**Kick-off: facade painting robot**

A contractor who recoats tower blocks wants to take painters off suspended cradles. We will build a rope-hung robot that spray-paints outside walls unmanned. The crew moves it from block to block, cleans it and services it on site. We expect to build 30 a year. It is a middle-priced machine: cost matters, but downtime on a rope costs the contractor more.

What it must do:

- Climb facades up to 90 m high, at 8 m/min or more.
- Paint a band at least 4 m wide from one hanging position, and at least 300 m² an hour while spraying latex paint.
- Reach the side reveals of windows, which stand square to the wall.
- Spray at least 90 litres of paint between refills, which the crew makes at the ground with the robot still on its ropes.
- Carry 3 kg at the gun mount.
- Keep the nozzle 300 to 500 mm from the wall in wind up to 5 m/s, and never touch wet paint.

What it must fit:

- Stowed, no more than 3.5 m long and 1.6 m deep. Empty, no more than 750 kg. The crew rolls it by hand on hard ground.
- It hangs from the contractor's roof outriggers, which have 80 mm square noses and can stand anywhere along the parapet. The steel wire rope is 8.3 mm.
- Site power is 380 V three-phase with neutral and earth, from a 32 A five-pole IEC 60309 outlet.

Safety and environment:

- A broken or slack hoisting rope must not let either end drop.
- The crew must be able to stop everything at the machine and from the ground.
- Guards over fast-turning parts follow ISO 13857.
- Outdoor electrical gear is IP54. Expect rain, dust and paint mist.

Processes and suppliers are open.

# The design

**1. What hangs on each rope**

I budget 650 kg empty and 100 litres of paint at 1,400 N, so 650 × 9.81 + 1,400 = 7.8 kN. The hanging supply cable adds 0.75 kN near the right end. With the sweep fully out to the right, that end carries about 3.9 + 0.7 + 0.2 = 4.8 kN. This is the hoist's working load.

**2. Climb the rope or wind it up**

A drum winch must store 90 m of rope. On a 200 mm drum that is about 140 turns, or 1.2 m of drum in one layer. I use two traction hoists on board instead: the rope takes one turn round a 200 mm sheave and runs on below, so height costs no space. Each is rated 6.3 kN at 155 mm/s (9.3 m/min). At 4.8 kN the rope takes 4,800 × 0.155 = 744 W from a 1.5 kW brake motor.

Each hoist carries the frame on a load pin 45 mm from the rope's line. A level link 253 mm above the pin takes the resulting moment: 6,300 × 45 / 253 = 1.1 kN. The hoist's bolts float in wide holes, so the pin alone weighs the load and detects a slack rope.

**3. When a rope fails**

Each end has its own safety rope and a bought 30 kN swing-arm lock. The lock's roller rides the working rope; slack or tilt lets the arm swing and grip. The safety rope is 68 mm from the upright's axis. If an arrest doubles 4.8 kN, the 40 × 40 × 4 upright sees about 135 MPa at its drain hole, taking no help from tie bar or braces. S235 yields at 235 MPa.

**4. A 4 m band from a 3.5 m machine**

A single fixed rail would need 4.2 m for band and carriage, which is too long to stow. I make the sweep telescopic:

- A 2,520 mm beam carries a 2,930 mm boom, which travels 2,260 mm.
- A second belt on the boom has one run anchored to the beam and the other clamped to the gun carriage. The carriage therefore moves another 2,260 mm at twice the boom's speed, with no second motor.
- The band is 4,520 mm.

The boom weighs about 25 kg and the loaded carriage 7 kg. The carriage counts fourfold at the drive, so it feels 53 kg. Reversing from 335 mm/s in 0.2 s needs 53 × 3.35 = 178 N; the drive gives 535 N rated. That is 535 × 0.0159 = 8.5 N·m at the pulley, or 1.7 N·m at the motor through 5:1 before losses. A 750 W servo gives 2.4 N·m at 3,000 rpm.

The boom rides on four size 20 ball carriages. At full reach each of the near pair carries about 320 N.

**5. Turning into the reveals**

A bought servo actuator turns the gun 90° each way. Swinging 3 kg at 125 mm up to 90°/s in 0.1 s needs 0.7 N·m; it gives 6.

**6. Staying at the wall without touching paint**

Suction feet would have to step over windows. Two ducted fans push the frame toward the wall or away and correct its heading, each set by an ultrasonic sensor at its end. Thrust is estimated at 55 N each, still to be tested. Two rubber buffers stand 142 mm ahead of the gun's tip guard. They are about 590 mm below the gun, so on the way down they meet only unpainted wall.

The guards' wire spirals leave 10 mm slots, and the blades turn more than 80 mm behind them. The motor's smooth rotor end turns only 20 mm behind the front guard, where a finger through a 10 mm slot would reach it. The guard's hub is therefore a closed disc of 152 mm, which covers that end and costs hardly any air, for the impeller's own hub of 148 mm turns behind it. Round the disc, wherever the rotor's end is within 80 mm, out to a radius of 147 mm, the slots narrow to 6 mm. This takes about 3% of the open area, at some cost in thrust. One guard serves both sides.

Each fan's foot has two cable holes, so that it fits left and right. The spare one is less than 60 mm from the blades, and a rubber plug closes it.

**7. Paint on board, in a drawer**

Pumping from the ground through 90 m of 6 mm bore hose fails: for paint of 0.5 Pa·s at 1 l/min the loss is 128 × 0.5 × 90 × 1.67e-5 / (π × 0.006⁴) = 236 bar, and a site airless pump gives 227. A 10 mm hose would pass the flow, but it holds 7 litres of paint to wash out. So tank and pump travel together.

The tank lies low under the deck, with only 63 mm above it. It rolls out 280 mm for filling, its middle still over the rollers. Sleeves in slotted guides stop it and keep it from tipping. Once the tank is taken right out, a hatch behind the filler lets an arm in to wash it and reach the strainer; at the stop, most of the hatch is still under the deck.

**8. Materials and making at 30 a year**

- **Frame:** S235 tube, channel and plate, sawn or laser-cut, welded in a jig and powder-coated. No press tools.
- **Tank, hood, fan drums:** 304 sheet, cut, bent or rolled, because paint and washing water reach them.
- **Cabinet:** DC01 sheet, bent, welded and coated.
- **Beam and boom:** 6063-T6 extrusions. Apart from the frame's welding jig, two dies are the only special tooling; they put metal under guides and screws and leave the rest hollow. The beam's guide seats and ribs are milled in one set-up, so the two guides run parallel.
- **Sweep plates, blocks and clamps:** 6061-T6, milled.
- **Idler axles:** 42CrMo4, turned.

**9. Bought units**

Hoists, locks, fans, airless pump, compressor, servo, swivel, guides, belts, chains, rollers, castors and electrical gear are bought, so the contractor can replace them. Four 300 kg castors carry the empty machine.

**10. Hoses, cables and stops**

- Two energy chains of radius 95 mm carry paint, air and leads to the gun. The paint hose turns on 52 mm; its least radius is 50.
- The supply cable hangs from a mesh grip on a welded lug and is clipped inboard of the ropes.
- Filtered air cools the cabinet: 350 W into 100 m³/h warms it by about 10 K.
- A door button and a ground transmitter each act through two channels. They cut all drives, pump and compressor; the hoist brakes close and the gun shuts.

**Order of assembly**

1. Weld and coat the frame; fit rollers, guides, air supply and castors.
2. Fit hoists, rope guides, locks and limit switches.
3. Roll in the tank; fit its stop sleeves, then the gate bars.
4. Plug the spare cable hole in each fan drum's foot, bolt on the drums, then fit their motors, impellers and guards.
5. Build the beam with its drive, then boom, belts, carriage, chains and gun.
6. Fit pump and hood, then the wired cabinet and its door.
7. On site, reeve the ropes and trip each lock.

**Service**

- To fill: pull two pins, lift out the front gate bar, open the clamp, draw the tank out.
- Belts are tensioned at slotted idler mounts.
- Hose couplings at the tank open by hand.

**Check against the brief**

- Height 90 m: met, with 100 m of rope.
- Speed 8 m/min: met, 9.3.
- Band 4 m: met, 4.52 m.
- 300 m²/h: met on paper. A 200 mm step takes about 8.3 s, so 0.2 × 4.52 × 3,600 / 8.3 = 390 m²/h. Film quality to be tested.
- Reveals: to be tested. The gun turns 90° each way, but it stays outside the wall and so sprays them at a slant.
- Paint 90 litres, refilled on the ropes: to be tested. The tank carries 100 litres, but about 6 stay below the strainer, which stands 10 mm above the floor, and a tilt can leave more. If under 90 come out, the floor needs a sump at the strainer.
- 3 kg at the gun: met. Swinging it takes 0.7 of the servo's 6 N·m, and a size 20 ball carriage bears kilonewtons, against 320 N.
- Stand-off in 5 m/s wind: to be tested. The fans do not act along the wall, so sideways gusts are a weak spot; the drift on the longest rope has to be worked out before release.
- Clear of wet paint: to be tested. With the sweep fully out, a heading error of atan(142 / 1,880) = 4.3° brings the tip guard to the wall before the buffers; with buffer arms 100 mm shorter, 1.3° would do it. The controller draws the boom in from 3° on. Its full travel takes 2,260 / 335 = 6.7 s, so a quick gust may outrun it. If it does, the buffers must move outward along the frame.
- Stowed size: met, 3.12 × 1.55 m with the boom centred and the front castors swung outward.
- Mass 750 kg: met, 650 kg budgeted.
- Rolled by hand: to be tested.
- Outriggers and 8.3 mm rope: the sizes fit, but a rope hanger must be welded to each nose. The contractor has still to agree to that and to state the load that the outriggers bear, arrest included.
- Supply: met, 8.5 kW is about 15 A.
- Rope failure: missed, and the arrest load is still to be tested. The uprights would yield well below the lock's 30 kN rating, and so would the end posts under them, which take nearly the same bending. Both, and the welded joints between them, have still to be worked out so that they stay below yield at that load.
- Stops at machine and ground: met.
- ISO 13857: not yet met. Slots of 10 mm need 80 mm to the blades and have 81, but any wider slot needs 100, and the spiral is drawn at exactly 10. It needs a closer pitch, to leave the wire a tolerance. Slots of 6 mm need 10 mm to the rotor's end and have 20.
- IP54: to be tested.
- Cost: not costed.

The tilt stays open. The ropes pass through the centre of mass with the tank empty, so a full tank tips the machine by an estimated 2.2°. Its effect on the spray has to be worked out, and the ropes' plane moved if need be. With the tank drawn out, the paint's lever grows from 115 to 395 mm, so for filling the machine must stand on its castors, ropes attached.

The model below doesn't have the stronger uprights, end posts and joints that an arrest asks for, nor the closer pitch that the fan guards need. The robot cannot be released until these changes are made.

design.py (build123d, millimetres) builds the pieces and their assembly, and ends with product, the parts list, where each made piece names the folder of its shop programs. Its other words: bodies: what moves as one, the first standing still; joins: how the copies of a body hold; joints: a tree, each at 0 in the pose drawn; stops: copies that meet at the end of a range; couples: gears, screws, belts and cables; cables: drawn only; order: each copy with the way it comes from, and how far; show: about six seconds of the product at work; stands: false if it is held, hung or bolted down; mounted: what a wall, door or bench holds; slings: cloth or cord fast to two bodies; carries: the load of its use; yearly: how many are made in a year; spec: the ratings, loads, sizes and flows of such a product; drives: what moves each axis; tools: tool points with their payload. Part 1 of 6:

FILE: design.py
"""Rope-hung facade spray-painting robot: two traction hoists, two thrust fans and a telescopic sweep that carries an airless gun.
x runs along the wall, y toward it, z up. Heights are from the underside of the castors; HANG lifts the whole machine off the ground."""
import math
from functools import cache

from build123d import *


HANG = 700
LIFT_HEIGHT = 100000  # rope that the hoists can climb

# Frame
FRAME_L, FRAME_W = 1900, 1100
DECK, LOW = 860, 320  # tops of the deck rails and of the lower rails
POST, POST_WALL = 40, 3
CHANNEL_H, CHANNEL_B, CHANNEL_T = 45, 40, 4
POST_X, POST_Y = (FRAME_L - POST) / 2, (FRAME_W - POST) / 2
INNER_X, INNER_Y = FRAME_L / 2 - POST, FRAME_W / 2 - POST  # backs of the channels
UNDER_DECK = DECK - CHANNEL_H
ROPE_Y = -30  # the plane of the ropes passes through the centre of mass with an empty tank
END_POST_Y = 265  # from the plane of the ropes
CASTOR_PLATE_T = 6
GUSSET, GUSSET_T = 45, 4
BEARER_Y = 190  # the two long deck bearers
CROSS_W, CROSS_T, CROSS_HOLE = 50, 8, 100  # flat cross bearers, with tapped holes each side of their middle
CROSS_L = INNER_Y - BEARER_Y - POST / 2
CROSS_Y = INNER_Y - CROSS_L / 2
PUMP_BEARERS, CABINET_BEARERS, TROUGH_BEARERS = (-570, -240), (140, 850), (-700, 0, 700)
WEB_HOLES, WEB_HOLE_D = (-790, -850), 30  # cables leave the deck channel here
TIE_XS, TIE_HALF = (-660, -385, -125, 150, 270, 535, 680), 13.5  # cable ties in the deck channel
GATE_X, GATE_POST, GATE_BAR, GATE_Z = 485, 35, 30, 575
GATE_PLUG_T, GATE_PLAY, GATE_PIN_D, GATE_PIN_TRAVEL, GATE_LATCH_L = 8, 2, 8, 14, 26  # a bar lies on two rests, and comes out to pass the tank when its pins are pulled
GATE_GAP = GATE_X - GATE_POST / 2
GATE_HALF = GATE_GAP - GATE_PLAY - GATE_PLUG_T
GATE_GRIP = GATE_POST + GATE_PLAY + GATE_PLUG_T
SIDE_ROD_D, SIDE_ROD_Z = 16, 547
BUFFER_ARM, BUFFER_ARM_L, BUFFER_ARM_Z, BUFFER_PLATE_T, WALL_BUFFER_D, WALL_BUFFER_L = 30, 290, 740, 10, 50, 45  # two rubber buffers meet the wall 142 before the gun does
RANGE_X, RANGE_Z, RANGE_D, RANGE_L, RANGE_TAB_T = 875, 740, 18, 64, 4  # a sensor at each end ranges the wall for its fan

# Rope heads on the frame
ROPE_D, ROPE_X, SAFETY_X = 8.3, 885, 998
UPRIGHT_TOP, HEAD_T, HEAD_TOP, HEAD_BOLT_Z = 1265, 6, 1328, 1295
UPRIGHT_CAP_T, DRAIN_D, DRAIN_Z, TIE_VENT_X = 4, 8, 12, 725  # a welded cap keeps the rain out of each upright, and a hole at its foot drains it
LOCK_LUGS = (-22, 53)  # from the safety rope
GUIDE_D, GUIDE_OFFSET, SLEEVE_D, EYE_X = 43, 22, 18, 812
GUIDE_ROOT_D, GUIDE_ROOT_R = 32.5, 1.5  # the square V grooves of a pair of rollers close round the rope, and guide it both ways
HEAD_BOLTS = (*(SAFETY_X - x for x in LOCK_LUGS), ROPE_X + GUIDE_OFFSET, ROPE_X - GUIDE_OFFSET, EYE_X)
TIE_H, TIE_Z, TIE_L = 30, 1247, 1730
BRACE, BRACE_WALL, BRACE_Z = 30, 2, 1215
FRONT_BRACE_ANGLE, REAR_BRACE_ANGLE = 38, 57  # from the level
FISH_W, FISH_H, FISH_T = 65, 120, 6
LOCK_T, LOCK_PIVOT, LOCK_ROLLER = 48, (48, 163), (92, 270)
SWITCH_X, SWITCH_Z, SWITCH_DEPTH, SWITCH_PLATE_T = -9, 255, 41, 6
SWITCH_PLATE_HOLES, SWITCH_HOLES = ((-22, 155), (-22, 195)), ((SWITCH_X, 265), (SWITCH_X, 315))

# Hoists; y is toward the sheave's side
HOIST_PLATE_T, SHEAVE_Z, SHEAVE_R = 6, 480, 100
HOIST_FACE = INNER_X - HOIST_PLATE_T
HOIST_BOLTS, LOAD_PIN = ((60, 125), (200, 125)), (45, -128)  # y, and height above the sheave; the pin lies as near the rope's line as the end post allows
HOIST_SLEEVE_D, HOIST_HOLE_D, HOIST_FLOAT, HOIST_WASHER_T = 16, 21, 2, 2.5  # the bolts are tight on sleeves that touch nothing, so the hoist floats on its load pin
LINK_L, LINK_BALL_W, LINK_BOSS_D = 85, 14, 20  # a level link on ball ends takes the rope's moment, and none of its pull
LINK_BOSS = (HOIST_BOLTS[1][0] - LINK_L, HOIST_BOLTS[1][1])
PIN_FLATS, KEEPER_W, KEEPER_L, KEEPER_T, KEEPER_SCREW = 27, 22, 46, 8, 14  # the keeper lies along a flat of the pin's head and holds its measuring direction upright
KEEPER_Y = LOAD_PIN[0] + (PIN_FLATS + KEEPER_W) / 2 + 0.4
HOIST_GRIP = HOIST_PLATE_T + HOIST_FLOAT
HOIST_MOTOR_X, HOIST_MOTOR_Y, HOIST_TOP = 150, 120, 265

# Fans
FAN_R, FAN_L, FAN_T, FAN_Y, FAN_Z = 290, 224, 2, -402, 540
FAN_PLATE, FAN_PLATE_T = 130, 12
FAN_BOLTS = [(y, z) for y in (-53, 53) for z in (-35, 35)]  # the rear pair holds the foot right beside the arm
FOOT_W, FOOT_T, FOOT_X = 120, 6, 287  # the flat foot that closes the drum; its outer face from the fan's axis
FAN_X = FRAME_L / 2 + FAN_PLATE_T + FOOT_X
FAN_RAIL_L = INNER_Y + ROPE_Y - END_POST_Y - POST / 2
FAN_RAIL_Y = FAN_RAIL_L / 2 - INNER_Y
FAN_ARM, FAN_SEAT_Y, FAN_SEAT_T, FAN_SEAT_D, FAN_MOTOR_BOLT = 30, 36, 6, 130, 35
FAN_ARM_DEPTH = 50  # along the air stream, so that the motor on its arm rings well above its speed
FAN_LEAD_Y, FAN_LEAD_Z, FAN_LEAD_HOLE = 78, 38, 16
RIM_D = 8
GUARD_Y, GUARD_T, GUARD_SCREW_Y, SPOKES, SPOKE_W = 106, 2, 93, 6, 14
GUARD_WIRE, GUARD_R0, GUARD_PITCH, GUARD_TURNS = 3, 74.5, 13, 10  # ISO 13857: slots of 10, more than 80 from the blades; one spiral for the rings
CLOSE_PITCH, CLOSE_TURNS = 9, 8  # the closed hub covers the rotor's end, and the inner turns leave slots of 6 wherever that is within 80
GUARD_HUB_R = GUARD_R0 + GUARD_WIRE / 2  # the first turn starts on the hub's edge, so that the slot round the hub is no wider
GUARD_RIM = (280, 283)  # the last turn closes up, so that the slot along the drum is no wider
IMPELLER_R, BLADES = 268, 3

# Tank and its roller tracks
TRACK_X, TRACK_W, TRACK_LEG = 268, 280, 30
ROLLER_D, ROLLER_Z, ROLLER_PITCH, ROLLERS = 38, 305, 100, 10  # they carry the skids 4 above the lower rail
ROLLER_YS = [(k - (ROLLERS - 1) / 2) * ROLLER_PITCH for k in range(ROLLERS)]
SKID_W, SKID_H, SKID_Z, TANK_STOP_T = 50, 100, ROLLER_Z + ROLLER_D / 2, 8  # the skids butt against stops at the back
TANK_OUT = 280  # it is drawn out so far for filling, and its middle is then still over the rollers
PLUNGER_H, PLUNGER_TRAVEL, PLUNGER_NOSE, PLUNGER_NOSE_D = 26, 20, 10, 10  # the clamp's nose enters the right skid, and its pad presses that against the long guide
STOP_BOLT_Y, STOP_BOLT_Z, STOP_SLEEVE_D, STOP_SLEEVE_L = 150, SKID_Z + 25, 16, 10  # sleeves on the right skid run in the guides' slots: they stop the tank and keep it from tipping
PLUNGER_Z, TANK_PLAY = LOW + PLUNGER_H, 2.5  # room above and below the nose and the sleeves, so that the rollers alone carry the tank
SKID_GUIDE_T, SKID_GUIDE_H, LEAD_IN, LEAD_IN_ANGLE = 6, 44, 45, 25
LONG_GUIDE, SHORT_GUIDE = (1, 0.2, -390, (-300, -200, 100)), (-1, 2, -235, (-200, 100))  # side of the skid, play, front end and feet
GUIDE_BEARER_Z, GUIDE_FOOT_X = 305, 62
TANK_L, TANK_W, TANK_H, TANK_T, TANK_Y = 900, 650, 328, 2, -470
TANK_Z = SKID_Z + SKID_H
TANK_TOP, TANK_BACK = TANK_Z + TANK_H, TANK_Y + TANK_W
SPOUT_R, SPOUT_DEPTH, SPOUT_LEAN = 125, 90, 37  # a rolled scoop: its radius, its depth square to its back, its lean from the wall
LID_T, LID_R, LID_HINGE_Y, LID_HINGE_X, LID_EAR, LID_BUMPER = 2, 130, 35, 65, (124, -58), (92, -52)
LID_PLATE_W, LID_PLATE_L, HATCH_Y, HATCH = 320, 380, 205, (240, 290)  # the plate behind the lid covers a hatch for washing out; y from the hinge
HATCH_STUDS = [(x, y) for x in (-140, 140) for y in (175, 350)]
BAFFLE_H = 180  # up to the level of a full load, so that an arm reaches over it
TANK_HANDLE_X, TANK_HANDLE_Z = 365, 645
SUCTION, RETURN, LEVEL, DRAIN = (-350, 135), (40, 135), (130, 40), (0, 135)  # three ports in the tank's top and one in its floor
SOCKET_D, SOCKET_H, DIP_D, DIP_L = 40, 20, 28, 306
STRAINER_D, STRAINER_H, STRAINER_COLLAR = 70, 10, 8  # it keeps skins and grit from the pump's ball valves, and comes out through the hatch
CLAMP_AT, TAPPED_PAD_T, TAPPED_PAD_HOLE = (TRACK_X - TRACK_W / 2 - 30, -330), 6, 28

# Pump and hood
BOX_Y, BOX_W = -FRAME_W / 2, 380  # front and depth of hood and cabinet
HOOD_X, HOOD_L, HOOD_H, HOOD_T, NOTCH_L, NOTCH_H = -615, 625, 558, 1.5, 205, 242
PULLS, END_PULL = ((312, 295), (520, 484)), (200, 417)  # sunk handles, from the hood's lower front left corner
PULL_L, PULL_H, PULL_CUT = 170, 66, (128, 38)
PULL_SCREWS = [(u, v) for u in (-76, 0, 76) for v in (-26, 26)]
TRAY_T, TRAY_L, HOOD_SCREW_Z, HOOD_SCREW_X, HOOD_SCREW_Y = 6, 410, 30, 375, 180
PUMP_X, PUMP_Y, MOUNT_H = -410, -280, 30
PUMP_Z = DECK + TRAY_T + MOUNT_H
PUMP_FEET = [(x, y) for x in (-110, 110) for y in (-60, 60)]
FILTER_AT = (-60, -410)
HOOD_STAY_AT, HOOD_STAY_D = (HOOD_L - 12, NOTCH_H + 12), 12  # a rod ties the hood's front to its back at the open end

# Air for the gun's trigger: a receiver, and the valve beside the gun, so that it opens at once
AIR_TRAY_YS = (215, 505)
COMPRESSOR_Y, COMPRESSOR_FEET = 440, [(x, y) for x in (-90, 90) for y in (-50, 50)]
RECEIVER_Y, RECEIVER_FEET, RECEIVER_PORT = 295, [(x, y) for x in (-70, 70) for y in (-64, 64)], (62, 140)
AIR_SCREWS = [(x, y + middle) for middle, feet in ((COMPRESSOR_Y, COMPRESSOR_FEET), (RECEIVER_Y, RECEIVER_FEET)) for x, y in feet]
VALVE_AT, VALVE_HOLES, VALVE_FOOT = (20, -42), ((-14, 0), (14, 0)), 4.5  # on the carriage

# Control cabinet; its own origin is the lower front left corner
CAB_X, CAB_L, CAB_H, CAB_T = 40, 910, 560, 2
DOOR_D, DOOR_GAP, RETURN_W = 20, 2, 25
CAB_FRONT = DOOR_D + DOOR_GAP
PANEL_AT, PANEL_L, PANEL_H, PANEL_D = (466, 280), 350, 142, 18
BUTTON_PITCH, BUTTON_ROWS, BUTTON_X0, STOP_X, PANEL_HOLE = 45, (33, -33), -150, 128, 22.3
BUTTONS = [(BUTTON_X0 + k * BUTTON_PITCH, z) for z in BUTTON_ROWS for k in range(6)]
LATCH_X, LATCH_ZS, LATCH_CUT, HINGE_ZS = 866, (113, 455), (22, 92), (90, 470)
HINGE_SCREWS, HINGE_AXIS = [(x, 12) for x in (-13, 13)], 4
CHECK_WIRE_Z = 395  # the door's check wire hangs so low when it is shut, and is taut before the door meets the hood
LOUVRE_L, LOUVRE_W, LOUVRE_H, LOUVRE_Y, LOUVRE_ZS = 100, 14, 7, 150, range(45, 200, 25)
ROOF_L, ROOF_W, ROOF_H, ROOF_T, ROOF_ANGLE, ROOF_GAP = 950, 390, 40, 1.5, 52, 55
ROOF_X, ROOF_Z = CAB_L / 2 + 10, CAB_H + ROOF_GAP + ROOF_T
ROOF_POSTS = [(x, y) for x in (130, 800) for y in (90, 320)]
VANE_AT, TOWER_AT = (72, 75), (880, 75)
INLET_AT, INLET_BOLT = (70, 365), 30  # IEC 60309 32 A panel inlet, holes 60 x 60
GLAND_Z = 45
GLANDS = {"pump": (70, 25), "compressor": (110, 16), "valve": (145, 16), "left limit": (180, 16), "left encoder": (215, 16), "level": (250, 16),
          "left proximity": (285, 16), "swivel": (320, 16), "servo": (360, 25), "servo encoder": (400, 16), "right proximity": (435, 16),
          "right hoist": (480, 25), "right encoder": (520, 16), "scanner": (555, 16), "right fan": (595, 25), "right limit": (640, 16),
          "earth": (680, 16), "left range": (715, 16), "right range": (750, 16), "left hoist": (792, 25), "left fan": (840, 25)}  # x and thread of each gland in the back wall
PLATE_L, PLATE_Z0, PLATE_Z1, PLATE_STAND, PLATE_T = 840, 85, 530, 15, 6  # mounting plate
PLATE_Y = BOX_W - CAB_T - PLATE_STAND - PLATE_T
PLATE_POSTS = [(x, z) for x in (50, 860) for z in (190, 430)]
DIN_L, DIN_Z, DIN_SCREWS = 840, 485, (-410, 0, 410)  # top-hat rails EN 60715, 35 x 7.5
FLOOR_RAIL_Y = 155  # the terminals stand on the floor, in front of the drives' air
DUCT_Z, DUCT_L, DUCT_PITCH = 390, 780, 20
VENTS, VENT_D, VENT_SCREW = ((330, 130), (560, 130)), 116, 52.5  # two 120 fans draw air from louvres and floor, and out under the roof
VENT_COLLAR_D, VENT_COLLAR_H = 170, 25  # a collar, welded tight all round, keeps rain that blows under the roof out of each vent
VENT_HOLES = [(x + u, y + v) for x, y in VENTS for u in (-VENT_SCREW, VENT_SCREW) for v in (-VENT_SCREW, VENT_SCREW)]
ANTENNAS = ((490, 75), (590, 75))  # under the floor, in sight of the ground crew
INTAKE_AT, INTAKE_SLOT, INTAKE_PITCH, INTAKE_SLOTS = (540, 300), (80, 6), 12, 40  # slots in the floor under the inverters
MAT_T = 12  # filter mats cover every air opening, and pass about 100 m3/h, which the gear's 350 W warm by 10 K
RESISTOR_XS, RESISTOR_Y, RESISTOR_HOLE, RESISTOR_LEAD_XS, RESISTOR_LEAD_Y = (320, 680), 260, 160, (440, 670), 205  # braking resistors under the roof
RESISTOR_HOLES = [(x + s * RESISTOR_HOLE, RESISTOR_Y) for x in RESISTOR_XS for s in (-1, 1)]
DRIVE_Z, DRIVE_H = 105, 170  # 100 of free air above and below each drive, and 30 between them
SERVO_DRIVE_X, HOIST_DRIVE_XS, FAN_DRIVE_XS = 332, (440, 680), (560, 800)
BOARD_AT, BOARD_L, BOARD_W, BOARD_T, BOARD_HOLE, BOARD_STAND = (150, 280), 120, 80, 1.6, 5, 10
BOARD_HOLES = [(sx * (BOARD_L / 2 - BOARD_HOLE), sy * (BOARD_W / 2 - BOARD_HOLE)) for sx in (-1, 1) for sy in (-1, 1)]
BOARD_INPUTS, BOARD_VALVE, BOARD_SUPPLY, BOARD_BUS = [-46 + 16.5 * k for k in range(5)], 37, -39, 38  # first pin of each terminal block
TILT_AT = (275, 280)
DIN_GEAR = {"Main breaker": (97, 108, 70), "Control breaker": (164, 18, 70), "Contactor": (199, 45, 90), "Pump contactor": (297, 45, 80), "Safety relay": (346, 45, 105), "Stop receiver": (390, 35, 100),
            "Power supply": (443, 63, 115), "Controller": (553, 150, 85), "Radio": (648, 35, 95), "Branch breakers": (768, 198, 70)}  # x, width, depth
CONTACTOR_PITCH = 49
SCANNER_X, SCANNER_Y, SCANNER_Z, SCANNER_HOOD_Y, SCANNER_SCREW, SCANNER_ARM_T, SCANNER_LEAD_Y = 745, -400, 686, -360, 20, 6, 30
SCANNER_FACE, SCANNER_AXIS_Z = 702, 590  # the scanner lies on its side under the hood's rim, and sweeps an upright plane across the wall above and below
SCANNER_PAD_X = INNER_X - TAPPED_PAD_T
SUPPLY_AT, SUPPLY_LUG_T, SUPPLY_LUG_W = (790, 105, 690), 8, 100  # the lug that carries the hanging cable, and the clips that keep it inboard of the ropes

# Fixed rail; y is from its middle
SWEEP_Y = POST_Y
BASE_L, BASE_W, BASE_H = 2620, 80, 30
RAIL_POSTS, PAD_T = range(-850, 1200, 290), 8
BEAM_X, BEAM_L, BEAM_W, BEAM_H, BEAM_Z = 50, 2520, 120, 35, 1000
BEAM_TOP, BEAM_BOLT_Y = BEAM_Z + BEAM_H, 49
GUIDE_L, GUIDE_Y, GUIDE_PITCH, GUIDE_H = 2510, 42, 60, 30  # size 20 profile rails
RIB_Y, RIB_W, RIB_H, SEAT_STOCK = GUIDE_Y - 10, 5, 3, 0.5  # each rail is pushed against a rib; both seats and both ribs are milled in one set-up
BLOCK_HOLES = [(x, y) for x in (-18, 18) for y in (-16, 16)]
END_PLATE_T, END_PLATE_H, BUFFER_L, BUFFER_Z, END_SCREW_Z = 12, 89, 20, 78, 25  # the boom's ends pass 11 above the plates, which leaves room for its bow
SENSOR_X, SENSOR_Y, SENSOR_Z, SENSOR_L, SENSOR_GAP, SENSOR_SCREWS = 35, 76, 77, 50, 2, (32, 50)  # the saddle passes beside the switch and trips it 15 before the buffer
DRIVE_X, IDLER_X, PULLEY_BLOCK_L, COVER_T, COVER_TOP, COVER_SCREW_Z = -1265, 1370, 70, 1.5, 1080, 1015
MOTOR_PLATE_T, MOTOR_SPACER_H, MOTOR_SPACERS, GEAR_BOLT = 10, 18, (-1185, -1070, -955), 27
MOTOR_PLATE_Z = BEAM_Z - MOTOR_SPACER_H - MOTOR_PLATE_T
SERVO_FRAME = 80
PULLEY_TEETH, BELT_PITCH, BELT_W, BELT_T, PULLEY_OD, PULLEY_W = 20, 5, 25, 1.7, 30.7, 31  # HTD 5M
PULLEY_Z, COLLAR_H, IDLER_CAP_T = 1034, 4.5, 3
AXLE_D, AXLE_FLATS, AXLE_SHOULDER, AXLE_THREAD_L, AXLE_RELIEF = 9.98, 18, 12.6, 14, (7.7, 2.5)  # g6 for two 6900 bearings; the shoulder meets only their inner rings
IDLER_BEARING_D, IDLER_BEARING_W = 22, 6
DRIVE_BLOCK_H, SHAFT_D, PULLEY_BORE, SHAFT_Z, KEY_W, KEY_L, KEY_ZS = 50, 15, 14, 915, 5, 22, (935, 1049)
BEARING_SEAT, BEARING_W, BLOCK_BORE, SHAFT_COLLAR = 31.98, 9, 28, 20  # N7 for a 6002
PILOT_DEPTH = 8  # the gearbox's spigot passes through the motor plate and centres the block by its H7 bore
TONGUE_T, TONGUE_SCREWS, TONGUE_SLOT, JACK_Y, JACK_Z = 12, (1250, 1290), 20, 25, 1018
ANCHOR_X, ANCHOR_T, ANCHOR_SCREWS = -70, 6, (-30, 30)

STROKE = 2260  # of the boom on the rail, and again of the carriage on the boom
BOOM_X = BEAM_X + STROKE / 2
CARRIAGE_X = BOOM_X + STROKE / 2
BAR_X, BAR_L, BAR_W, BAR_H, WING_SCREW_Y, BRACKET_SCREW_X, BRACKET_T = 80, 132, 60, 35, 47, 20, 4  # saddle
BOOM_Z = BEAM_TOP + GUIDE_H + BAR_H
BOOM_L, BOOM_W, BOOM_H, BOOM_WALL, WING_Y, WING_T = 2930, 70, 80, 3, 58, 6
BOOM_TOP, BOOM_GUIDE_L = BOOM_Z + BOOM_H, 2440
BOOM_IDLER_X, IDLER_PLATE_T, IDLER_PLATE_SLOT, IDLER_PLATE_SCREWS = 1430, 15, 22, (1340, 1385)
IDLER_PLATE_W, COWL_W, COWL_H, COWL_T, COWL_XS, COWL_Z, COWL_SCREWS = 40, 45, 60, 2, (-110, 25), 47.5, ((-100, -6.5), (-15, -6.5))
BOOM_BELT_Y, BOOM_BELT_Z = BOOM_W / 2 + IDLER_PLATE_T + COLLAR_H + PULLEY_W / 2, BOOM_Z + BOOM_H / 2
JAW_L, JAW_W, JAW_T, JAW_RECESS, GROOVES, GROOVE_L, GROOVE_W, GROOVE_DEPTH = 90, 54, 8, 28, 17, 27.5, 3.4, 2.2  # eight teeth for each end of a belt
JAW_HOLES = [(x, y) for x in (-32, 32) for y in (-20, 20)]
CARRIAGE_L, CARRIAGE_T, CARRIAGE_BLOCK_X, BELT_POST_X = 200, 10, 45, -55
CARRIAGE_Z = BOOM_TOP + GUIDE_H
CARRIAGE_TOP = CARRIAGE_Z + CARRIAGE_T
STOP_T, STOP_SCREWS = 6, (30, 48)
SWIVEL_AT, SWIVEL_H, SWIVEL_BOLT, OUTPUT_H, OUTPUT_BOLT = (55, 80), 52, 28, 8, 12
HOLDER_T, GUN_Z, GUN_SCREWS = 4, 50, (-12, 12)

# Energy chains
CHAIN_R, CHAIN_W, CHAIN_H, CHAIN_PITCH, CHAIN_SCREW_Y = 95, 60, 40, 60, 15
RAIL_CHAIN_Y, RAIL_CHAIN_Z, RAIL_CHAIN_LINKS = 360, 1035, (36, 1)  # its loop's centre; links in the lower and upper run
RAIL_CHAIN_X = BOOM_X + CHAIN_PITCH / 2
BOOM_CHAIN_Y, BOOM_CHAIN_LINKS, CHAIN_POST_X, CHAIN_POST_T = 438, (22, 4), 80, 4
BOOM_CHAIN_X = CARRIAGE_X + CHAIN_POST_X + (BOOM_CHAIN_LINKS[1] - 0.5) * CHAIN_PITCH
LANES = {"paint": -17, "swivel": -4, "air": 6, "valve": 15}  # across the rail's chain; the paint hose has the outer lane, and turns into the boom's chain on a radius of 52
SHEET_T = 2  # trays and shelf
BOOM_CHAIN_Z = BOOM_Z + WING_T + SHEET_T + CHAIN_H / 2 + CHAIN_R
BOOM_TRAY_X0, BOOM_TRAY_X1, BOOM_TRAY_SCREWS = 105, 1520, range(150, 1450, 255)
TROUGH_L, TROUGH_Y0, TROUGH_Y1, TROUGH_BRACKETS, TROUGH_BRACKET_T, TROUGH_TOP = 2530, 300, 485, range(-970, 1000, 390), 12, 975
SHELF_X0, SHELF_X1, SHELF_Z = -990, 1270, RAIL_CHAIN_Z - CHAIN_R - CHAIN_H / 2

# The noses of the roof outriggers, from which the ropes hang; the outriggers themselves are site equipment
NOSE_Z, NOSE, NOSE_L, HANGER_T, HANGER_PIN_Z, STOP_DISC_Z, WEIGHT_Z, WEIGHT_L = 3150, 80, 400, 12, -45, 2750, 150, 290
NOSE_X = (ROPE_X + SAFETY_X) / 2

PX, NX, PY, NY, UP, DOWN = (1, 0, 0), (-1, 0, 0), (0, 1, 0), (0, -1, 0), (0, 0, 1), (0, 0, -1)
PITCH = {3: 0.5, 4: 0.7, 5: 0.8, 6: 1, 8: 1.25, 10: 1.5, 12: 1.75, 16: 2, 20: 2.5}
CORE = {3: 2.5, 4: 3.3, 5: 4.2, 6: 5, 8: 6.8, 10: 8.5, 12: 10.2}
CLEAR = {3: 3.4, 4: 4.5, 5: 5.5, 6: 6.6, 8: 9, 10: 11, 12: 13, 16: 17.5}
CLINCH_HOLE = 5.4  # for a self-clinching nut M4
SLOT_WASHER_T = 1.6  # ISO 7089 M6 and M8; they keep the screws' heads from sinking into the tensioning slots
BEND = 1.5  # inside radius of a bend, in thicknesses
ON_END = (Align.CENTER, Align.CENTER, Align.MIN)
CUT = Mode.SUBTRACT


# ---------------------------------------------------------------- features
def at(x=0, y=0, z=0, up=UP, along=None):
    """A place, with the piece's z axis along up."""
    return Location(Plane((x, y, z), x_dir=along or (PY if abs(up[0]) == 1 else PX), z_dir=up))


def cuboid(x0, x1, y0, y1, z0, z1, mode=Mode.ADD):
    with Locations(((x0 + x1) / 2, (y0 + y1) / 2, (z0 + z1) / 2)):
        Box(abs(x1 - x0), abs(y1 - y0), abs(z1 - z0), mode=mode)


def rods(d, length, along, *starts, mode=Mode.ADD):
    with Locations(*(at(*p, along) for p in starts)):
        Cylinder(d / 2, length, align=ON_END, mode=mode)


def holes(d, depth, along, *starts):
    rods(d, depth, along, *starts, mode=CUT)


def blind_threads(size, depth, along, *starts):
    """Tapped to depth, drilled three pitches further, with the drill's point."""
    core, drilled = CORE[size], depth + 3 * PITCH[size]
    with BuildSketch(Plane.XZ) as half:
        Polygon((0, 0), (size / 2, 0), (size / 2, depth), (core / 2, depth), (core / 2, drilled), (0, drilled + 0.3 * core), align=None)
    with Locations(*(at(*p, along) for p in starts)):
        add(Solid.revolve(half.sketch.face(), 360, Axis.Z), mode=CUT)


def turned(*profile):
    """Half section (r, z) for a revolve about z."""
    with BuildSketch(Plane.XZ) as half:
        Polygon(*profile, align=None)
    return half.sketch


def bush_section(outer, bore, length, edge=0.3):
    r, b = outer / 2, bore / 2
    return turned((b + edge, 0), (r - edge, 0), (r, edge), (r, length - edge), (r - edge, length), (b + edge, length), (b, length - edge), (b, edge))


def hexagon(flats, height, z=0):
    with BuildSketch(Plane.XY.offset(z)) as head:
        RegularPolygon(flats / 2, 6, major_radius=False)
    return Solid.extrude(head.sketch.face(), (0, 0, height))


def box_section(w, h, wall):
    with BuildSketch() as section:
        RectangleRounded(w, h, 1.5 * wall)
        RectangleRounded(w - 2 * wall, h - 2 * wall, 0.5 * wall, mode=CUT)
    return section.sketch


def channel_section():
    with BuildSketch(Plane.YZ) as section:
        Rectangle(CHANNEL_H, CHANNEL_B, align=(Align.CENTER, Align.MIN))
        with Locations((0, CHANNEL_T)):
            Rectangle(CHANNEL_H - 2 * CHANNEL_T, CHANNEL_B, align=(Align.CENTER, Align.MIN), mode=CUT)
    return section.sketch


def folded(t, *corners):
    """Section of bent sheet: one face runs through the corners, and the metal lies to its left."""
    path = [Vector(*c) for c in corners]
    ways = [(b - a).normalized() for a, b in zip(path, path[1:])]
    lefts = [Vector(-w.Y, w.X) for w in ways]
    shifts = [lefts[0], *((m + n) / (1 + m.dot(n)) for m, n in zip(lefts, lefts[1:])), lefts[-1]]
    other = [p + s * t for p, s in zip(path, shifts)]
    with BuildSketch() as section:
        Polygon(*path, *other[::-1], align=None)
        for k, (u, v) in enumerate(zip(ways, ways[1:]), 1):
            inner, outer = (other[k], path[k]) if u.cross(v).Z > 0 else (path[k], other[k])
            fillet(section.vertices().sort_by_distance(inner)[0], BEND * t)
            fillet(section.vertices().sort_by_distance(outer)[0], (BEND + 1) * t)
    return section.sketch


def flange(edge, out, toward, length, t, reach, angle=90, flare=0):
    """A bend and its leg. edge: the middle of the sheet's edge, on the face that it folds toward; reach: the leg's flat; flare: how much wider it ends, a side."""
    edge, out, toward, r, a = Vector(edge), Vector(out), Vector(toward), BEND * t, math.radians(angle)
    across, centre = out.cross(toward), edge + toward * r
    normal, way = out * math.sin(a) - toward * math.cos(a), out * math.cos(a) + toward * math.sin(a)
    ends = (across * length / 2, across * -length / 2)
    root = Face(Wire.make_polygon([edge + ends[0], edge + ends[1], edge + ends[1] - toward * t, edge + ends[0] - toward * t]))
    start, tip = centre + normal * r, centre + normal * r + way * reach
    leg = Face(Wire.make_polygon([start + ends[0], start + ends[1], tip + ends[1] - across * flare, tip + ends[0] + across * flare]))
    add([Solid.revolve(root, angle, Axis(centre, across)), Solid.extrude(leg, normal * t)])


def pan(length, width, depth, t, angle=90):
    """A tray, open downward from its outer face at z = 0, with four flanges that meet at the corners."""
    a, outer = math.radians(angle), (BEND + 1) * t
    flat_l, flat_w = (size - 2 * outer * math.tan(a / 2) for size in (length, width))
    reach = (depth - outer * (1 - math.cos(a))) / math.sin(a)
    cuboid(-flat_l / 2, flat_l / 2, -flat_w / 2, flat_w / 2, -t, 0)
    for out, half, span in ((PX, flat_l / 2, flat_w), (NX, flat_l / 2, flat_w), (PY, flat_w / 2, flat_l), (NY, flat_w / 2, flat_l)):
        flange(Vector(out) * half - Vector(0, 0, t), out, DOWN, span, t, reach, angle, reach * math.cos(a))


def spread(length, pitch):
    """Hole places at a pitch, centred on a rail."""
    count = int((length - 20) // pitch) + 1
    return [(k - (count - 1) / 2) * pitch for k in range(count)]


def square(half):
    return [(u, v) for u in (-half, half) for v in (-half, half)]


# ---------------------------------------------------------------- frame: S235, MIG-welded in a jig, then powder coated
def make_castor_pad():
    with BuildPart() as plate:
        with BuildSketch():
            RectangleRounded(CASTOR_PW, CASTOR_PL, 8)
            with GridLocations(CASTOR_HY, CASTOR_HX, 2, 2):
                Circle(CLEAR[8] / 2, mode=CUT)
            Circle(7, mode=CUT)  # drains the post
        extrude(amount=CASTOR_PLATE_T)
    return plate.part


def make_corner_post():
    with BuildPart() as post:
        extrude(box_section(POST, POST, POST_WALL), UNDER_DECK - CASTOR_H - CASTOR_PLATE_T)
    return post.part


def make_end_post():
    with BuildPart() as post:
        extrude(box_section(POST, POST, POST_WALL), UNDER_DECK - LOW)
    return post.part


def make_lower_rail():
    with BuildPart() as rail:
        extrude(channel_section(), INNER_X, both=True)
    return rail.part


def make_lower_end_rail():
    with BuildPart() as rail:
        extrude(channel_section(), INNER_Y, both=True)
    return rail.part


def mitred(half):
    with BuildSketch(Plane.XZ) as plan:
        Polygon((-half, 0), (half, 0), (half + CHANNEL_B, CHANNEL_B), (-half - CHANNEL_B, CHANNEL_B), align=None)
    return plan.sketch


def make_deck_rail():
    with BuildPart() as rail:
        extrude(channel_section(), FRAME_L / 2, both=True)
        extrude(mitred(INNER_X), CHANNEL_H, both=True, mode=Mode.INTERSECT)
        holes(WEB_HOLE_D, CHANNEL_T, UP, *((x, 0, 0) for x in WEB_HOLES))
        holes(6, CHANNEL_T, UP, *((x, s * TIE_HALF, 0) for x in TIE_XS for s in (-1, 1)))
    return rail.part


def make_deck_end_rail():
    with BuildPart() as rail:
        extrude(channel_section(), FRAME_W / 2, both=True)
        extrude(mitred(INNER_Y), CHANNEL_H, both=True, mode=Mode.INTERSECT)
    return rail.part


def make_long_bearer():
    with BuildPart() as bearer:
        extrude(Plane.YZ * box_section(POST, POST, POST_WALL), INNER_X, both=True)
    return bearer.part


def make_cross_bearer():
    with BuildPart() as bearer:
        cuboid(-CROSS_W / 2, CROSS_W / 2, -CROSS_L / 2, CROSS_L / 2, -CROSS_T, 0)
        holes(8, CROSS_T, DOWN, (0, -CROSS_HOLE, 0), (0, CROSS_HOLE, 0))
    return bearer.part


def make_gusset():
    with BuildPart() as gusset:
        with BuildSketch(Plane.XZ):
            Polygon((6, 0), (GUSSET, 0), (GUSSET, 5), (5, GUSSET), (0, GUSSET), (0, 6), align=None)  # the corner is snipped for the bead
        extrude(amount=GUSSET_T / 2, both=True)
    return gusset.part


def make_gate_post():
    with BuildPart() as post:
        extrude(box_section(GATE_POST, GATE_POST, POST_WALL), UNDER_DECK - LOW)
        holes(CLEAR[8], GATE_POST, NX, (GATE_POST / 2, 0, GATE_Z - LOW))
    return post.part


def make_gate_bar():
    with BuildPart() as bar:
        extrude(Plane.YZ * box_section(GATE_BAR, GATE_BAR, 2), GATE_HALF, both=True)
    return bar.part


def make_gate_plug():
    with BuildPart() as plug:
        with BuildSketch():
            RectangleRounded(GATE_BAR - 2, GATE_BAR - 2, 3)
        extrude(amount=GATE_PLUG_T)
        holes(CLEAR[8], GATE_PLUG_T, UP, (0, 0, 0))
    return plug.part


def make_gate_rest():
    """Origin on the pin's axis in the post's inner face; the plug lies on it."""
    with BuildPart() as rest:
        with BuildSketch():
            with Locations((1 - GATE_BAR / 2, 0)):
                RectangleRounded(14, GATE_POST - 10, 2, align=(Align.MAX, Align.CENTER))
        extrude(amount=GATE_PLUG_T)
    return rest.part


def make_buffer_arm():
    with BuildPart() as arm:
        extrude(box_section(BUFFER_ARM, BUFFER_ARM, 2), BUFFER_ARM_L)
        holes(DRAIN_D, 2, NY, (0, BUFFER_ARM / 2, 2 * DRAIN_Z))
    return arm.part


def make_buffer_plate():
    with BuildPart() as plate:
        rods(WALL_BUFFER_D, BUFFER_PLATE_T, UP, (0, 0, 0))
        holes(10, BUFFER_PLATE_T, UP, (0, 0, 0))
    return plate.part


def make_range_tab():
    """Origin on the sensor's axis; the edge at +x is welded to the corner post."""
    with BuildPart() as tab:
        with BuildSketch() as outline:
            with Locations((INNER_X - RANGE_X, 0)):
                Rectangle(INNER_X - RANGE_X + 20, 40, align=(Align.MAX, Align.CENTER))
            fillet(outline.vertices().group_by(Axis.X)[0], 10)
            Circle(RANGE_D / 2 + 0.5, mode=CUT)
        extrude(amount=RANGE_TAB_T)
    return tab.part


def make_side_rod():
    with BuildPart() as tube:
        with BuildSketch(Plane.XZ):
            Circle(SIDE_ROD_D / 2)
            Circle(SIDE_ROD_D / 2 - 2, mode=CUT)
        extrude(amount=POST_Y - GATE_POST / 2, both=True)
    return tube.part


def make_upright():
    with BuildPart() as upright:
        extrude(box_section(POST, POST, 4), UPRIGHT_TOP - DECK)
        holes(DRAIN_D, 4, NX, (POST / 2, 0, DRAIN_Z))
    return upright.part


def make_upright_cap():
    with BuildPart() as cap:
        with BuildSketch():
            RectangleRounded(POST - 3, POST - 3, 5)
        extrude(amount=UPRIGHT_CAP_T)
    return cap.part


def make_fish_plate():
    with BuildPart() as plate:
        with BuildSketch(Plane.YZ):
            SlotOverall(FISH_H, FISH_W, rotation=90)
            Circle(11, mode=CUT)
        extrude(amount=FISH_T)
    return plate.part


def make_head_plate():
    """Origin on the upright's axis at the height of the bolts; +x points to the middle of the machine."""
    top = HEAD_TOP - HEAD_BOLT_Z
    with BuildPart() as plate:
        with BuildSketch(Plane.XZ) as outline:
            Polygon((-128, -15), (-25, -123), (35, -123), (100, -63), (140, -63), (140, top), (-105, top), (-128, 10), align=None)
            fillet(outline.vertices(), 10)
            with Locations(*((POST_X - x, 0) for x in HEAD_BOLTS)):
                Circle(CLEAR[12] / 2, mode=CUT)
        extrude(amount=HEAD_T / 2, both=True)
    return plate.part


def make_tie_bar():
    with BuildPart() as bar:
        extrude(Plane.YZ * box_section(POST, TIE_H, 2), TIE_L / 2, both=True)
        holes(DRAIN_D, 2, PY, *((s * TIE_VENT_X, -POST / 2, 0) for s in (-1, 1)))
    return bar.part


def brace_length(angle):
    return (BRACE_Z - DECK) / math.sin(math.radians(angle))


def brace_plan(angle):
    """The brace runs along x from the head plate to the deck; its ends are cut plumb and level."""
    slope, length = math.tan(math.radians(angle)), brace_length(angle)
    with BuildSketch() as plan:
        Polygon((BRACE / 2 * slope, -BRACE / 2), (length - BRACE / 2 / slope, -BRACE / 2), (length + BRACE / 2 / slope, BRACE / 2), (-BRACE / 2 * slope, BRACE / 2), align=None)
    return plan.sketch


def make_front_brace():
    with BuildPart() as brace:
        extrude(Plane.YZ * box_section(BRACE, BRACE, BRACE_WALL), 2 * brace_length(FRONT_BRACE_ANGLE), both=True)
        extrude(brace_plan(FRONT_BRACE_ANGLE), BRACE, both=True, mode=Mode.INTERSECT)
    return brace.part


def make_rear_brace():
    with BuildPart() as brace:
        extrude(Plane.YZ * box_section(BRACE, BRACE, BRACE_WALL), 2 * brace_length(REAR_BRACE_ANGLE), both=True)
        extrude(brace_plan(REAR_BRACE_ANGLE), BRACE, both=True, mode=Mode.INTERSECT)
    return brace.part


def make_hoist_plate():
    with BuildPart() as plate:
        with BuildSketch(Plane.YZ):
            with Locations((END_POST_Y / 2, 10)):
                RectangleRounded(END_POST_Y + 20, 325, 10)
            with Locations(*HOIST_BOLTS):
                Circle(HOIST_HOLE_D / 2, mode=CUT)
            with Locations(LINK_BOSS):
                Circle(LINK_BOSS_D / 2 + 0.1, mode=CUT)
            with Locations(LOAD_PIN):
                Circle(20.4 / 2, mode=CUT)
            with Locations((END_POST_Y / 2, 5)):
                Circle(60, mode=CUT)
        extrude(amount=HOIST_PLATE_T)
        holes(4, HOIST_PLATE_T, PX, *((0, KEEPER_Y, LOAD_PIN[1] + s * KEEPER_SCREW) for s in (-1, 1)))
    return plate.part


def make_link_boss():
    r, high = LINK_BOSS_D / 2, HOIST_GRIP + HOIST_WASHER_T
    with BuildPart() as boss:
        revolve(turned((5, 0), (r, 0), (r, high - 0.5), (r - 0.5, high), (5, high)), Axis.Z)
    return boss.part


def make_fan_rail():
    with BuildPart() as rail:
        extrude(Plane.XZ * box_section(POST, POST, POST_WALL), FAN_RAIL_L / 2, both=True)
    return rail.part


def make_fan_plate():
    with BuildPart() as plate:
        with BuildSketch(Plane.YZ):
            RectangleRounded(FAN_PLATE, FAN_PLATE, 8)
        extrude(amount=FAN_PLATE_T)
        holes(8, FAN_PLATE_T, PX, *((0, y, z) for y, z in FAN_BOLTS))
    return plate.part


def make_track_rail():
    with BuildPart() as rail:
        with BuildSketch(Plane.YZ):
            Rectangle(TRACK_LEG, CHANNEL_T, align=Align.MIN)
            Rectangle(CHANNEL_T, CHANNEL_H, align=Align.MIN)
        extrude(amount=INNER_Y, both=True)
        holes(CLEAR[8], CHANNEL_T, PY, *((x, 0, ROLLER_Z - LOW + CHANNEL_H) for x in ROLLER_YS))
    return rail.part


def make_tank_stop():
    """Stands between the legs of a track's two rails."""
    high, half, foot = SKID_Z + SKID_H / 2 - LOW, TRACK_W / 2 - CHANNEL_T, CHANNEL_T - CHANNEL_H
    with BuildPart() as stop:
        with BuildSketch(Plane.XZ):
            Polygon((-half, foot), (half, foot), (half, 0), (60, 0), (35, high), (-35, high), (-60, 0), (-half, 0), align=None)
        extrude(amount=-TANK_STOP_T)
    return stop.part


def make_guide_bearer():
    """Lies between two rollers of the right track."""
    half = TRACK_W / 2 - CHANNEL_T
    with BuildPart() as bearer:
        cuboid(-half, half, -CROSS_W / 2, CROSS_W / 2, -CROSS_T, 0)
        holes(8, CROSS_T, DOWN, (-GUIDE_FOOT_X, 0, 0), (GUIDE_FOOT_X, 0, 0))
    return bearer.part


def make_skid_guide(side, play, front, feet):
    """Origin in the middle of the track, on the bearers. Feet and lead-in are bent away from the skid."""
    t, away, middle = SKID_GUIDE_T, (side, 0, 0), STOP_BOLT_Z - GUIDE_BEARER_Z
    face, knee, rear = side * (SKID_W / 2 + play), (BEND + 1) * t, TANK_BACK - 5
    back, first, last = face + side * t, STOP_BOLT_Y - TANK_OUT - STOP_SLEEVE_D / 2, STOP_BOLT_Y + STOP_SLEEVE_D / 2 + 4
    with BuildPart() as guide:
        with BuildSketch(Plane.YZ.offset(face)):
            with Locations(((front + rear) / 2, middle)):
                Rectangle(rear - front, SKID_GUIDE_H)
            with Locations(*((y, knee) for y in feet)):
                Rectangle(CROSS_W, middle - knee, align=(Align.CENTER, Align.MIN))
            with Locations(((first + last) / 2, middle)):
                SlotOverall(last - first, STOP_SLEEVE_D + 2 * TANK_PLAY, mode=CUT)
        extrude(amount=t, dir=away)
        flange((back, front, middle), NY, away, SKID_GUIDE_H, t, LEAD_IN, LEAD_IN_ANGLE)
        for y in feet:
            flange((back, y, knee), DOWN, away, CROSS_W, t, 35)
        holes(CLEAR[8], t, UP, *((side * GUIDE_FOOT_X, y, 0) for y in feet))
    return guide.part


def make_air_tray():
    """Lies between the two tracks, behind the tank."""
    half = TRACK_X - TRACK_W / 2
    with BuildPart() as tray:
        cuboid(-half, half, *AIR_TRAY_YS, -TRAY_T, 0)
        holes(6, TRAY_T, DOWN, *((x, y, 0) for x, y in AIR_SCREWS))
    return tray.part


def make_tapped_pad():
    """One carries the tank's toggle clamp, one the scanner's arm."""
    with BuildPart() as pad:
        cuboid(-30, 30, -40, 40, -TAPPED_PAD_T, 0)
        holes(5, TAPPED_PAD_T, DOWN, (0, -TAPPED_PAD_HOLE, 0), (0, TAPPED_PAD_HOLE, 0))
    return pad.part


def make_supply_lug():
    """Hangs from the front face of the rear long bearer; origin under the cable's hole."""
    back, top = BEARER_Y - POST / 2 - SUPPLY_AT[1], DECK - 8 - SUPPLY_AT[2]
    with BuildPart() as lug:
        extrude(Plane.YZ * folded(SUPPLY_LUG_T, (-34, 0), (back, 0), (back, top)), SUPPLY_LUG_W / 2, both=True)
        holes(32.5, SUPPLY_LUG_T, UP, (0, 0, 0))
    return lug.part


def make_rail_base():
    with BuildPart() as base:
        extrude(Plane.YZ * box_section(BASE_W, BASE_H, POST_WALL), BASE_L / 2, both=True)
    return base.part


def make_rail_post():
    with BuildPart() as post:
        extrude(box_section(POST, 60, POST_WALL), BEAM_Z - PAD_T - DECK - BASE_H)
    return post.part


def make_rail_pad():
    with BuildPart() as pad:
        with BuildSketch():
            RectangleRounded(50, 70, 5)
        extrude(amount=-PAD_T)
        holes(8, PAD_T, DOWN, (0, 0, 0))
    return pad.part


# ---------------------------------------------------------------- hoist sleeves, rope guides and switch plates
def make_hoist_sleeve():
    with BuildPart() as sleeve:
        revolve(bush_section(HOIST_SLEEVE_D, 10.5, HOIST_GRIP), Axis.Z)
    return sleeve.part


def make_pin_keeper():
    with BuildPart() as keeper:
        with BuildSketch():
            RectangleRounded(KEEPER_W, KEEPER_L, 3)
        extrude(amount=KEEPER_T)
        holes(CLEAR[4], KEEPER_T, UP, (0, -KEEPER_SCREW, 0), (0, KEEPER_SCREW, 0))
    return keeper.part


def make_guide_sleeve():
    """The head plates are welded with sleeves of this length bolted between them, and their inner faces stay free of powder."""
    with BuildPart() as sleeve:
        revolve(bush_section(SLEEVE_D - 0.1, 12.5, POST), Axis.Z)
    return sleeve.part


def make_guide_roller():
    middle, apex = (POST - 1) / 2, GUIDE_ROOT_D / 2 - GUIDE_ROOT_R * (math.sqrt(2) - 1)
    with BuildPart() as roller:
        revolve(bush_section(GUIDE_D, SLEEVE_D, POST - 1, 0.5), Axis.Z)
        with BuildSketch(Plane.XZ) as groove:
            Polygon((apex, middle), (apex + 10, middle - 10), (apex + 10, middle + 10), align=None)
            fillet(groove.vertices().sort_by(Axis.X)[0], GUIDE_ROOT_R)
        revolve(axis=Axis.Z, mode=CUT)
    return roller.part


def make_eye_block():
    top = HEAD_TOP - HEAD_BOLT_Z
    with BuildPart() as block:
        cuboid(-15, 15, -POST / 2, POST / 2, -20, top)
        holes(CLEAR[12], POST, PY, (0, -POST / 2, 0))
        blind_threads(8, 16, DOWN, (0, 0, top))
    return block.part


def make_switch_plate():
    with BuildPart() as plate:
        with BuildSketch(Plane.XZ):
            with Locations((-11, 238)):
                RectangleRounded(52, 196, 6)
            with Locations(*SWITCH_PLATE_HOLES):
                Circle(CLEAR[6] / 2, mode=CUT)
        extrude(amount=SWITCH_PLATE_T)
        holes(5, SWITCH_PLATE_T, NY, *((x, 0, z) for x, z in SWITCH_HOLES))
    return plate.part


def make_outrigger_nose():
    with BuildPart() as nose:
        extrude(Plane.XZ * box_section(NOSE, NOSE, 4), NOSE_L / 2, both=True)
    return nose.part


def make_rope_hanger():
    half = (SAFETY_X - ROPE_X) / 2
    with BuildPart() as hanger:
        with BuildSketch(Plane.XZ) as outline:
            Polygon((-half - 28, HANGER_PIN_Z - 28), (half + 28, HANGER_PIN_Z - 28), (half + 28, -20), (55, NOSE + 15), (-55, NOSE + 15), (-half - 28, -20), align=None)
            fillet(outline.vertices(), 15)
            with Locations((-half, HANGER_PIN_Z), (half, HANGER_PIN_Z)):
                Circle(CLEAR[16] / 2, mode=CUT)
        extrude(amount=HANGER_T / 2, both=True)
    return hanger.part


# ---------------------------------------------------------------- fans: 304, TIG-welded; the axis is y and the foot lies at +x
SPOKE_ANGLES = [30 + k * 360 / SPOKES for k in range(SPOKES)]
GUARD_TAB = math.sqrt((FAN_R - FAN_T) ** 2 - (SPOKE_W / 2) ** 2)  # the tabs' outer faces, whose edges touch the drum

def make_fan_drum():
    gap = math.asin(FOOT_W / 2 / (FAN_R - FAN_T))
    with BuildPart() as drum:
        with BuildSketch(Plane.XZ):
            Circle(FAN_R)
            Circle(FAN_R - FAN_T, mode=CUT)
            Polygon((0, 0), *((2 * FAN_R * math.cos(gap), s * 2 * FAN_R * math.sin(gap)) for s in (-1, 1)), align=None, mode=CUT)
        extrude(amount=FAN_L / 2, both=True)
        with Locations(*(Rot(0, a, 0) * at(FAN_R - 2 * FAN_T, s * GUARD_SCREW_Y, 0, PX) for a in SPOKE_ANGLES for s in (-1, 1))):
            Cylinder(CLEAR[4] / 2, 3 * FAN_T, align=ON_END, mode=CUT)
    return drum.part


def make_fan_foot():
    with BuildPart() as foot:
        cuboid(-FOOT_T, 0, RIM_D - FAN_L / 2, FAN_L / 2 - RIM_D, -FOOT_W / 2, FOOT_W / 2)
        holes(CLEAR[8], FOOT_T, NX, *((0, y, z) for y, z in FAN_BOLTS))
        holes(FAN_LEAD_HOLE, FOOT_T, NX, (0, FAN_LEAD_Y, FAN_LEAD_Z), (0, FAN_LEAD_Y, -FAN_LEAD_Z))
    return foot.part


def make_fan_arm():
    with BuildPart() as arm:
        extrude(Plane.YZ.offset(-20) * box_section(FAN_ARM_DEPTH, FAN_ARM, 2), FOOT_X - FOOT_T + 20)
    return arm.part


def make_fan_seat():
    with BuildPart() as seat:
        rods(FAN_SEAT_D, FAN_SEAT_T, PY, (0, 0, 0))
        holes(CLEAR[6], FAN_SEAT_T, PY, *((x, 0, z) for x, z in square(FAN_MOTOR_BOLT)))
        holes(22, FAN_SEAT_T, PY, (0, 0, FAN_LEAD_Z))
    return seat.part


def make_fan_rim():
    with BuildPart() as rim:
        Torus(FAN_R + RIM_D / 2, RIM_D / 2)
    return rim.part


def make_guard_star():
    """Lies on z = 0; the tabs at the spokes' ends bend down into the drum."""
    flat = GUARD_TAB - (BEND + 1) * GUARD_T
    with BuildPart() as star:
        with BuildSketch():
            Circle(GUARD_HUB_R)
            with PolarLocations(flat / 2, SPOKES, SPOKE_ANGLES[0]):
                Rectangle(flat, SPOKE_W)
        extrude(amount=GUARD_T)
        for a in SPOKE_ANGLES:
            out = Vector(math.cos(math.radians(a)), math.sin(math.radians(a)))
            flange(out * flat, out, DOWN, SPOKE_W, GUARD_T, 19)
        with Locations(*(Rot(0, 0, a) * at(GUARD_TAB - 2 * GUARD_T, 0, GUARD_SCREW_Y - GUARD_Y, PX) for a in SPOKE_ANGLES)):
            Cylinder(CLINCH_HOLE / 2, 3 * GUARD_T, align=ON_END, mode=CUT)
    return star.part


GUARD_KNEE = GUARD_R0 + CLOSE_TURNS * CLOSE_PITCH
GUARD_CROSSINGS = [*(GUARD_R0 + k * CLOSE_PITCH / 2 for k in range(2 * CLOSE_TURNS)), *(GUARD_KNEE + k * GUARD_PITCH / 2 for k in range(2 * GUARD_TURNS + 1)), *GUARD_RIM]
GUARD_RADII = [(a + b) / 2 for a, b in zip(GUARD_CROSSINGS, GUARD_CROSSINGS[1:])]


def make_guard_spiral():
    """Half turns of growing radius, each from one side of the hub to the other."""
    with BuildPart() as spiral:
        with BuildLine() as path:
            for k, r in enumerate(GUARD_RADII):
                CenterArc(((-1) ** k * (GUARD_CROSSINGS[k] - r), 0), r, 180 * (k % 2), 180)
        with BuildSketch(Plane((GUARD_R0, 0, 0), z_dir=PY)):
            Circle(GUARD_WIRE / 2)
        sweep(path=path.wire())
    return spiral.part


# ---------------------------------------------------------------- tank: 304, TIG-welded; origin at the middle of its lower front edge
def make_tank_shell():
    high = TANK_H - TANK_T
    with BuildPart() as shell:
        extrude(Plane.YZ * folded(TANK_T, (0, high), (0, 0), (TANK_W, 0), (TANK_W, high)), TANK_L / 2, both=True)
        with BuildSketch(Plane.XZ):  # the filler's mouth
            with Locations((0, high)):
                SlotOverall(220, 130, rotation=90)
        extrude(amount=-TANK_T, mode=CUT)
        holes(DIP_D + 0.5, TANK_T, UP, (DRAIN[0], DRAIN[1] - TANK_Y, 0))
    return shell.part


def tank_section():
    with BuildSketch(Plane.YZ) as section:
        with Locations((TANK_T, TANK_T)):
            Rectangle(TANK_W - 2 * TANK_T, TANK_H - 2 * TANK_T, align=Align.MIN)
        fillet(section.vertices().group_by(Axis.Y)[0], BEND * TANK_T)
    return section.sketch


def make_tank_end():
    with BuildPart() as end:
        extrude(tank_section(), TANK_T / 2, both=True)
    return end.part


def make_tank_baffle():
    with BuildPart() as baffle:
        extrude(tank_section(), TANK_T / 2, both=True)
        cuboid(-TANK_T, TANK_T, 0, TANK_W, BAFFLE_H, TANK_H, CUT)
        holes(90, TANK_T, PX, *((-TANK_T / 2, TANK_W / 2 + s * 200, 0) for s in (-1, 0, 1)))
    return baffle.part


def make_tank_top():
    with BuildPart() as top:
        cuboid(-TANK_L / 2, TANK_L / 2, 0, TANK_W, -TANK_T, 0)
        holes(DIP_D + 0.5, TANK_T, DOWN, *((x, y - TANK_Y, 0) for x, y in (SUCTION, RETURN, LEVEL)))
        with BuildSketch():
            with Locations((0, LID_HINGE_Y + HATCH_Y)):
                RectangleRounded(*HATCH, 30)
        extrude(amount=-TANK_T, mode=CUT)
    return top.part


def make_tank_spout():
    """A piece of a leaning cylinder, between the tank's wall (y = 0) and the lid (z = 0)."""
    lean = math.radians(SPOUT_LEAN)
    way, back = Vector(0, math.sin(lean), -math.cos(lean)), Vector(0, math.cos(lean), math.sin(lean))
    axis = Plane(back * (SPOUT_R - SPOUT_DEPTH) - way * 300, x_dir=back, z_dir=way)
    skin = Solid.make_cylinder(SPOUT_R, 600, axis).faces().filter_by(GeomType.CYLINDER)[0] & Solid.make_box(400, 300, 300, Plane((-200, -300, -300)))
    with BuildPart() as spout:
        thicken(skin.faces()[0], TANK_T)
    return spout.part


def make_lid():
    with BuildPart() as lid:
        with BuildSketch():
            with Locations((0, 8)):
                Circle(LID_R)
            with Locations((0, LID_HINGE_Y - 1)):
                Rectangle(3 * LID_R, 2 * LID_R, align=(Align.CENTER, Align.MIN), mode=CUT)
            with Locations((LID_R - 12, -55)):  # ear for the lanyard
                Circle(20)
            with Locations(LID_EAR):
                Circle(4.5, mode=CUT)
        extrude(amount=LID_T)
    return lid.part


def make_lid_plate():
    half = LID_PLATE_W / 2
    with BuildPart() as plate:
        with BuildSketch() as outline:
            Polygon((-LID_R, 1), (LID_R, 1), (half, 110), (half, LID_PLATE_L), (-half, LID_PLATE_L), (-half, 110), align=None)
            fillet(outline.vertices().group_by(Axis.Y)[-1], 15)
            with Locations(*HATCH_STUDS):
                Circle(CLEAR[8] / 2, mode=CUT)
        extrude(amount=LID_T)
    return plate.part


def make_tank_socket():
    with BuildPart() as socket:
        revolve(turned((12, 0), (SOCKET_D / 2, 0), (SOCKET_D / 2, SOCKET_H - 1), (SOCKET_D / 2 - 1, SOCKET_H), (12, SOCKET_H)), Axis.Z)
    return socket.part


def make_dip_tube():
    with BuildPart() as tube:
        rods(DIP_D, DIP_L, DOWN, (0, 0, 0))
        holes(DIP_D - 4, DIP_L, DOWN, (0, 0, 0))
    return tube.part


def make_skid():
    y, z = TANK_Y + TANK_W / 2, SKID_Z + SKID_H / 2
    with BuildPart() as skid:
        extrude(Plane.XZ * box_section(SKID_W, SKID_H, POST_WALL), TANK_W / 2, both=True)
        holes(CLEAR[10], SKID_W, PX, (-SKID_W / 2, STOP_BOLT_Y - y, STOP_BOLT_Z - z))
        holes(PLUNGER_NOSE_D + 2 * TANK_PLAY, POST_WALL, PX, (-SKID_W / 2, CLAMP_AT[1] - y, PLUNGER_Z - z))
    return skid.part


def make_stop_sleeve():
    with BuildPart() as sleeve:
        revolve(bush_section(STOP_SLEEVE_D, 10.5, STOP_SLEEVE_L), Axis.Z)
    return sleeve.part


# ---------------------------------------------------------------- pump tray and hood; origin at the hood's lower front left corner
def make_pump_tray():
    inset, t = HOOD_T + (BEND + 1) * TRAY_T, TRAY_T
    x0, x1, y0, y1 = inset, TRAY_L, inset, BOX_W - inset
    local = lambda x, y: (x - HOOD_X, y - BOX_Y, 0)
    with BuildPart() as tray:
        cuboid(x0, x1, y0, y1, 0, t)
        flange(((x0 + x1) / 2, y0, t), NY, UP, x1 - x0, t, 35)
        flange(((x0 + x1) / 2, y1, t), PY, UP, x1 - x0, t, 35)
        flange((x0, BOX_W / 2, t), NX, UP, y1 - y0, t, 35)
        holes(CLEAR[8], t, UP, *(local(x, -CROSS_Y + s * CROSS_HOLE) for x in PUMP_BEARERS for s in (-1, 1)))
        holes(CLEAR[8], t, UP, *(local(PUMP_X + x, PUMP_Y + y) for x, y in PUMP_FEET))
        holes(6, t, PY, (HOOD_SCREW_X, HOOD_T, HOOD_SCREW_Z), (HOOD_SCREW_X, BOX_W - HOOD_T - t, HOOD_SCREW_Z))
        holes(6, t, PX, (HOOD_T, HOOD_SCREW_Y, HOOD_SCREW_Z))
    return tray.part


def pull_cutout():
    with BuildSketch() as cutout:
        RectangleRounded(*PULL_CUT, 4)
        with Locations(*PULL_SCREWS):
            Circle(3.3 / 2)
    return cutout.sketch
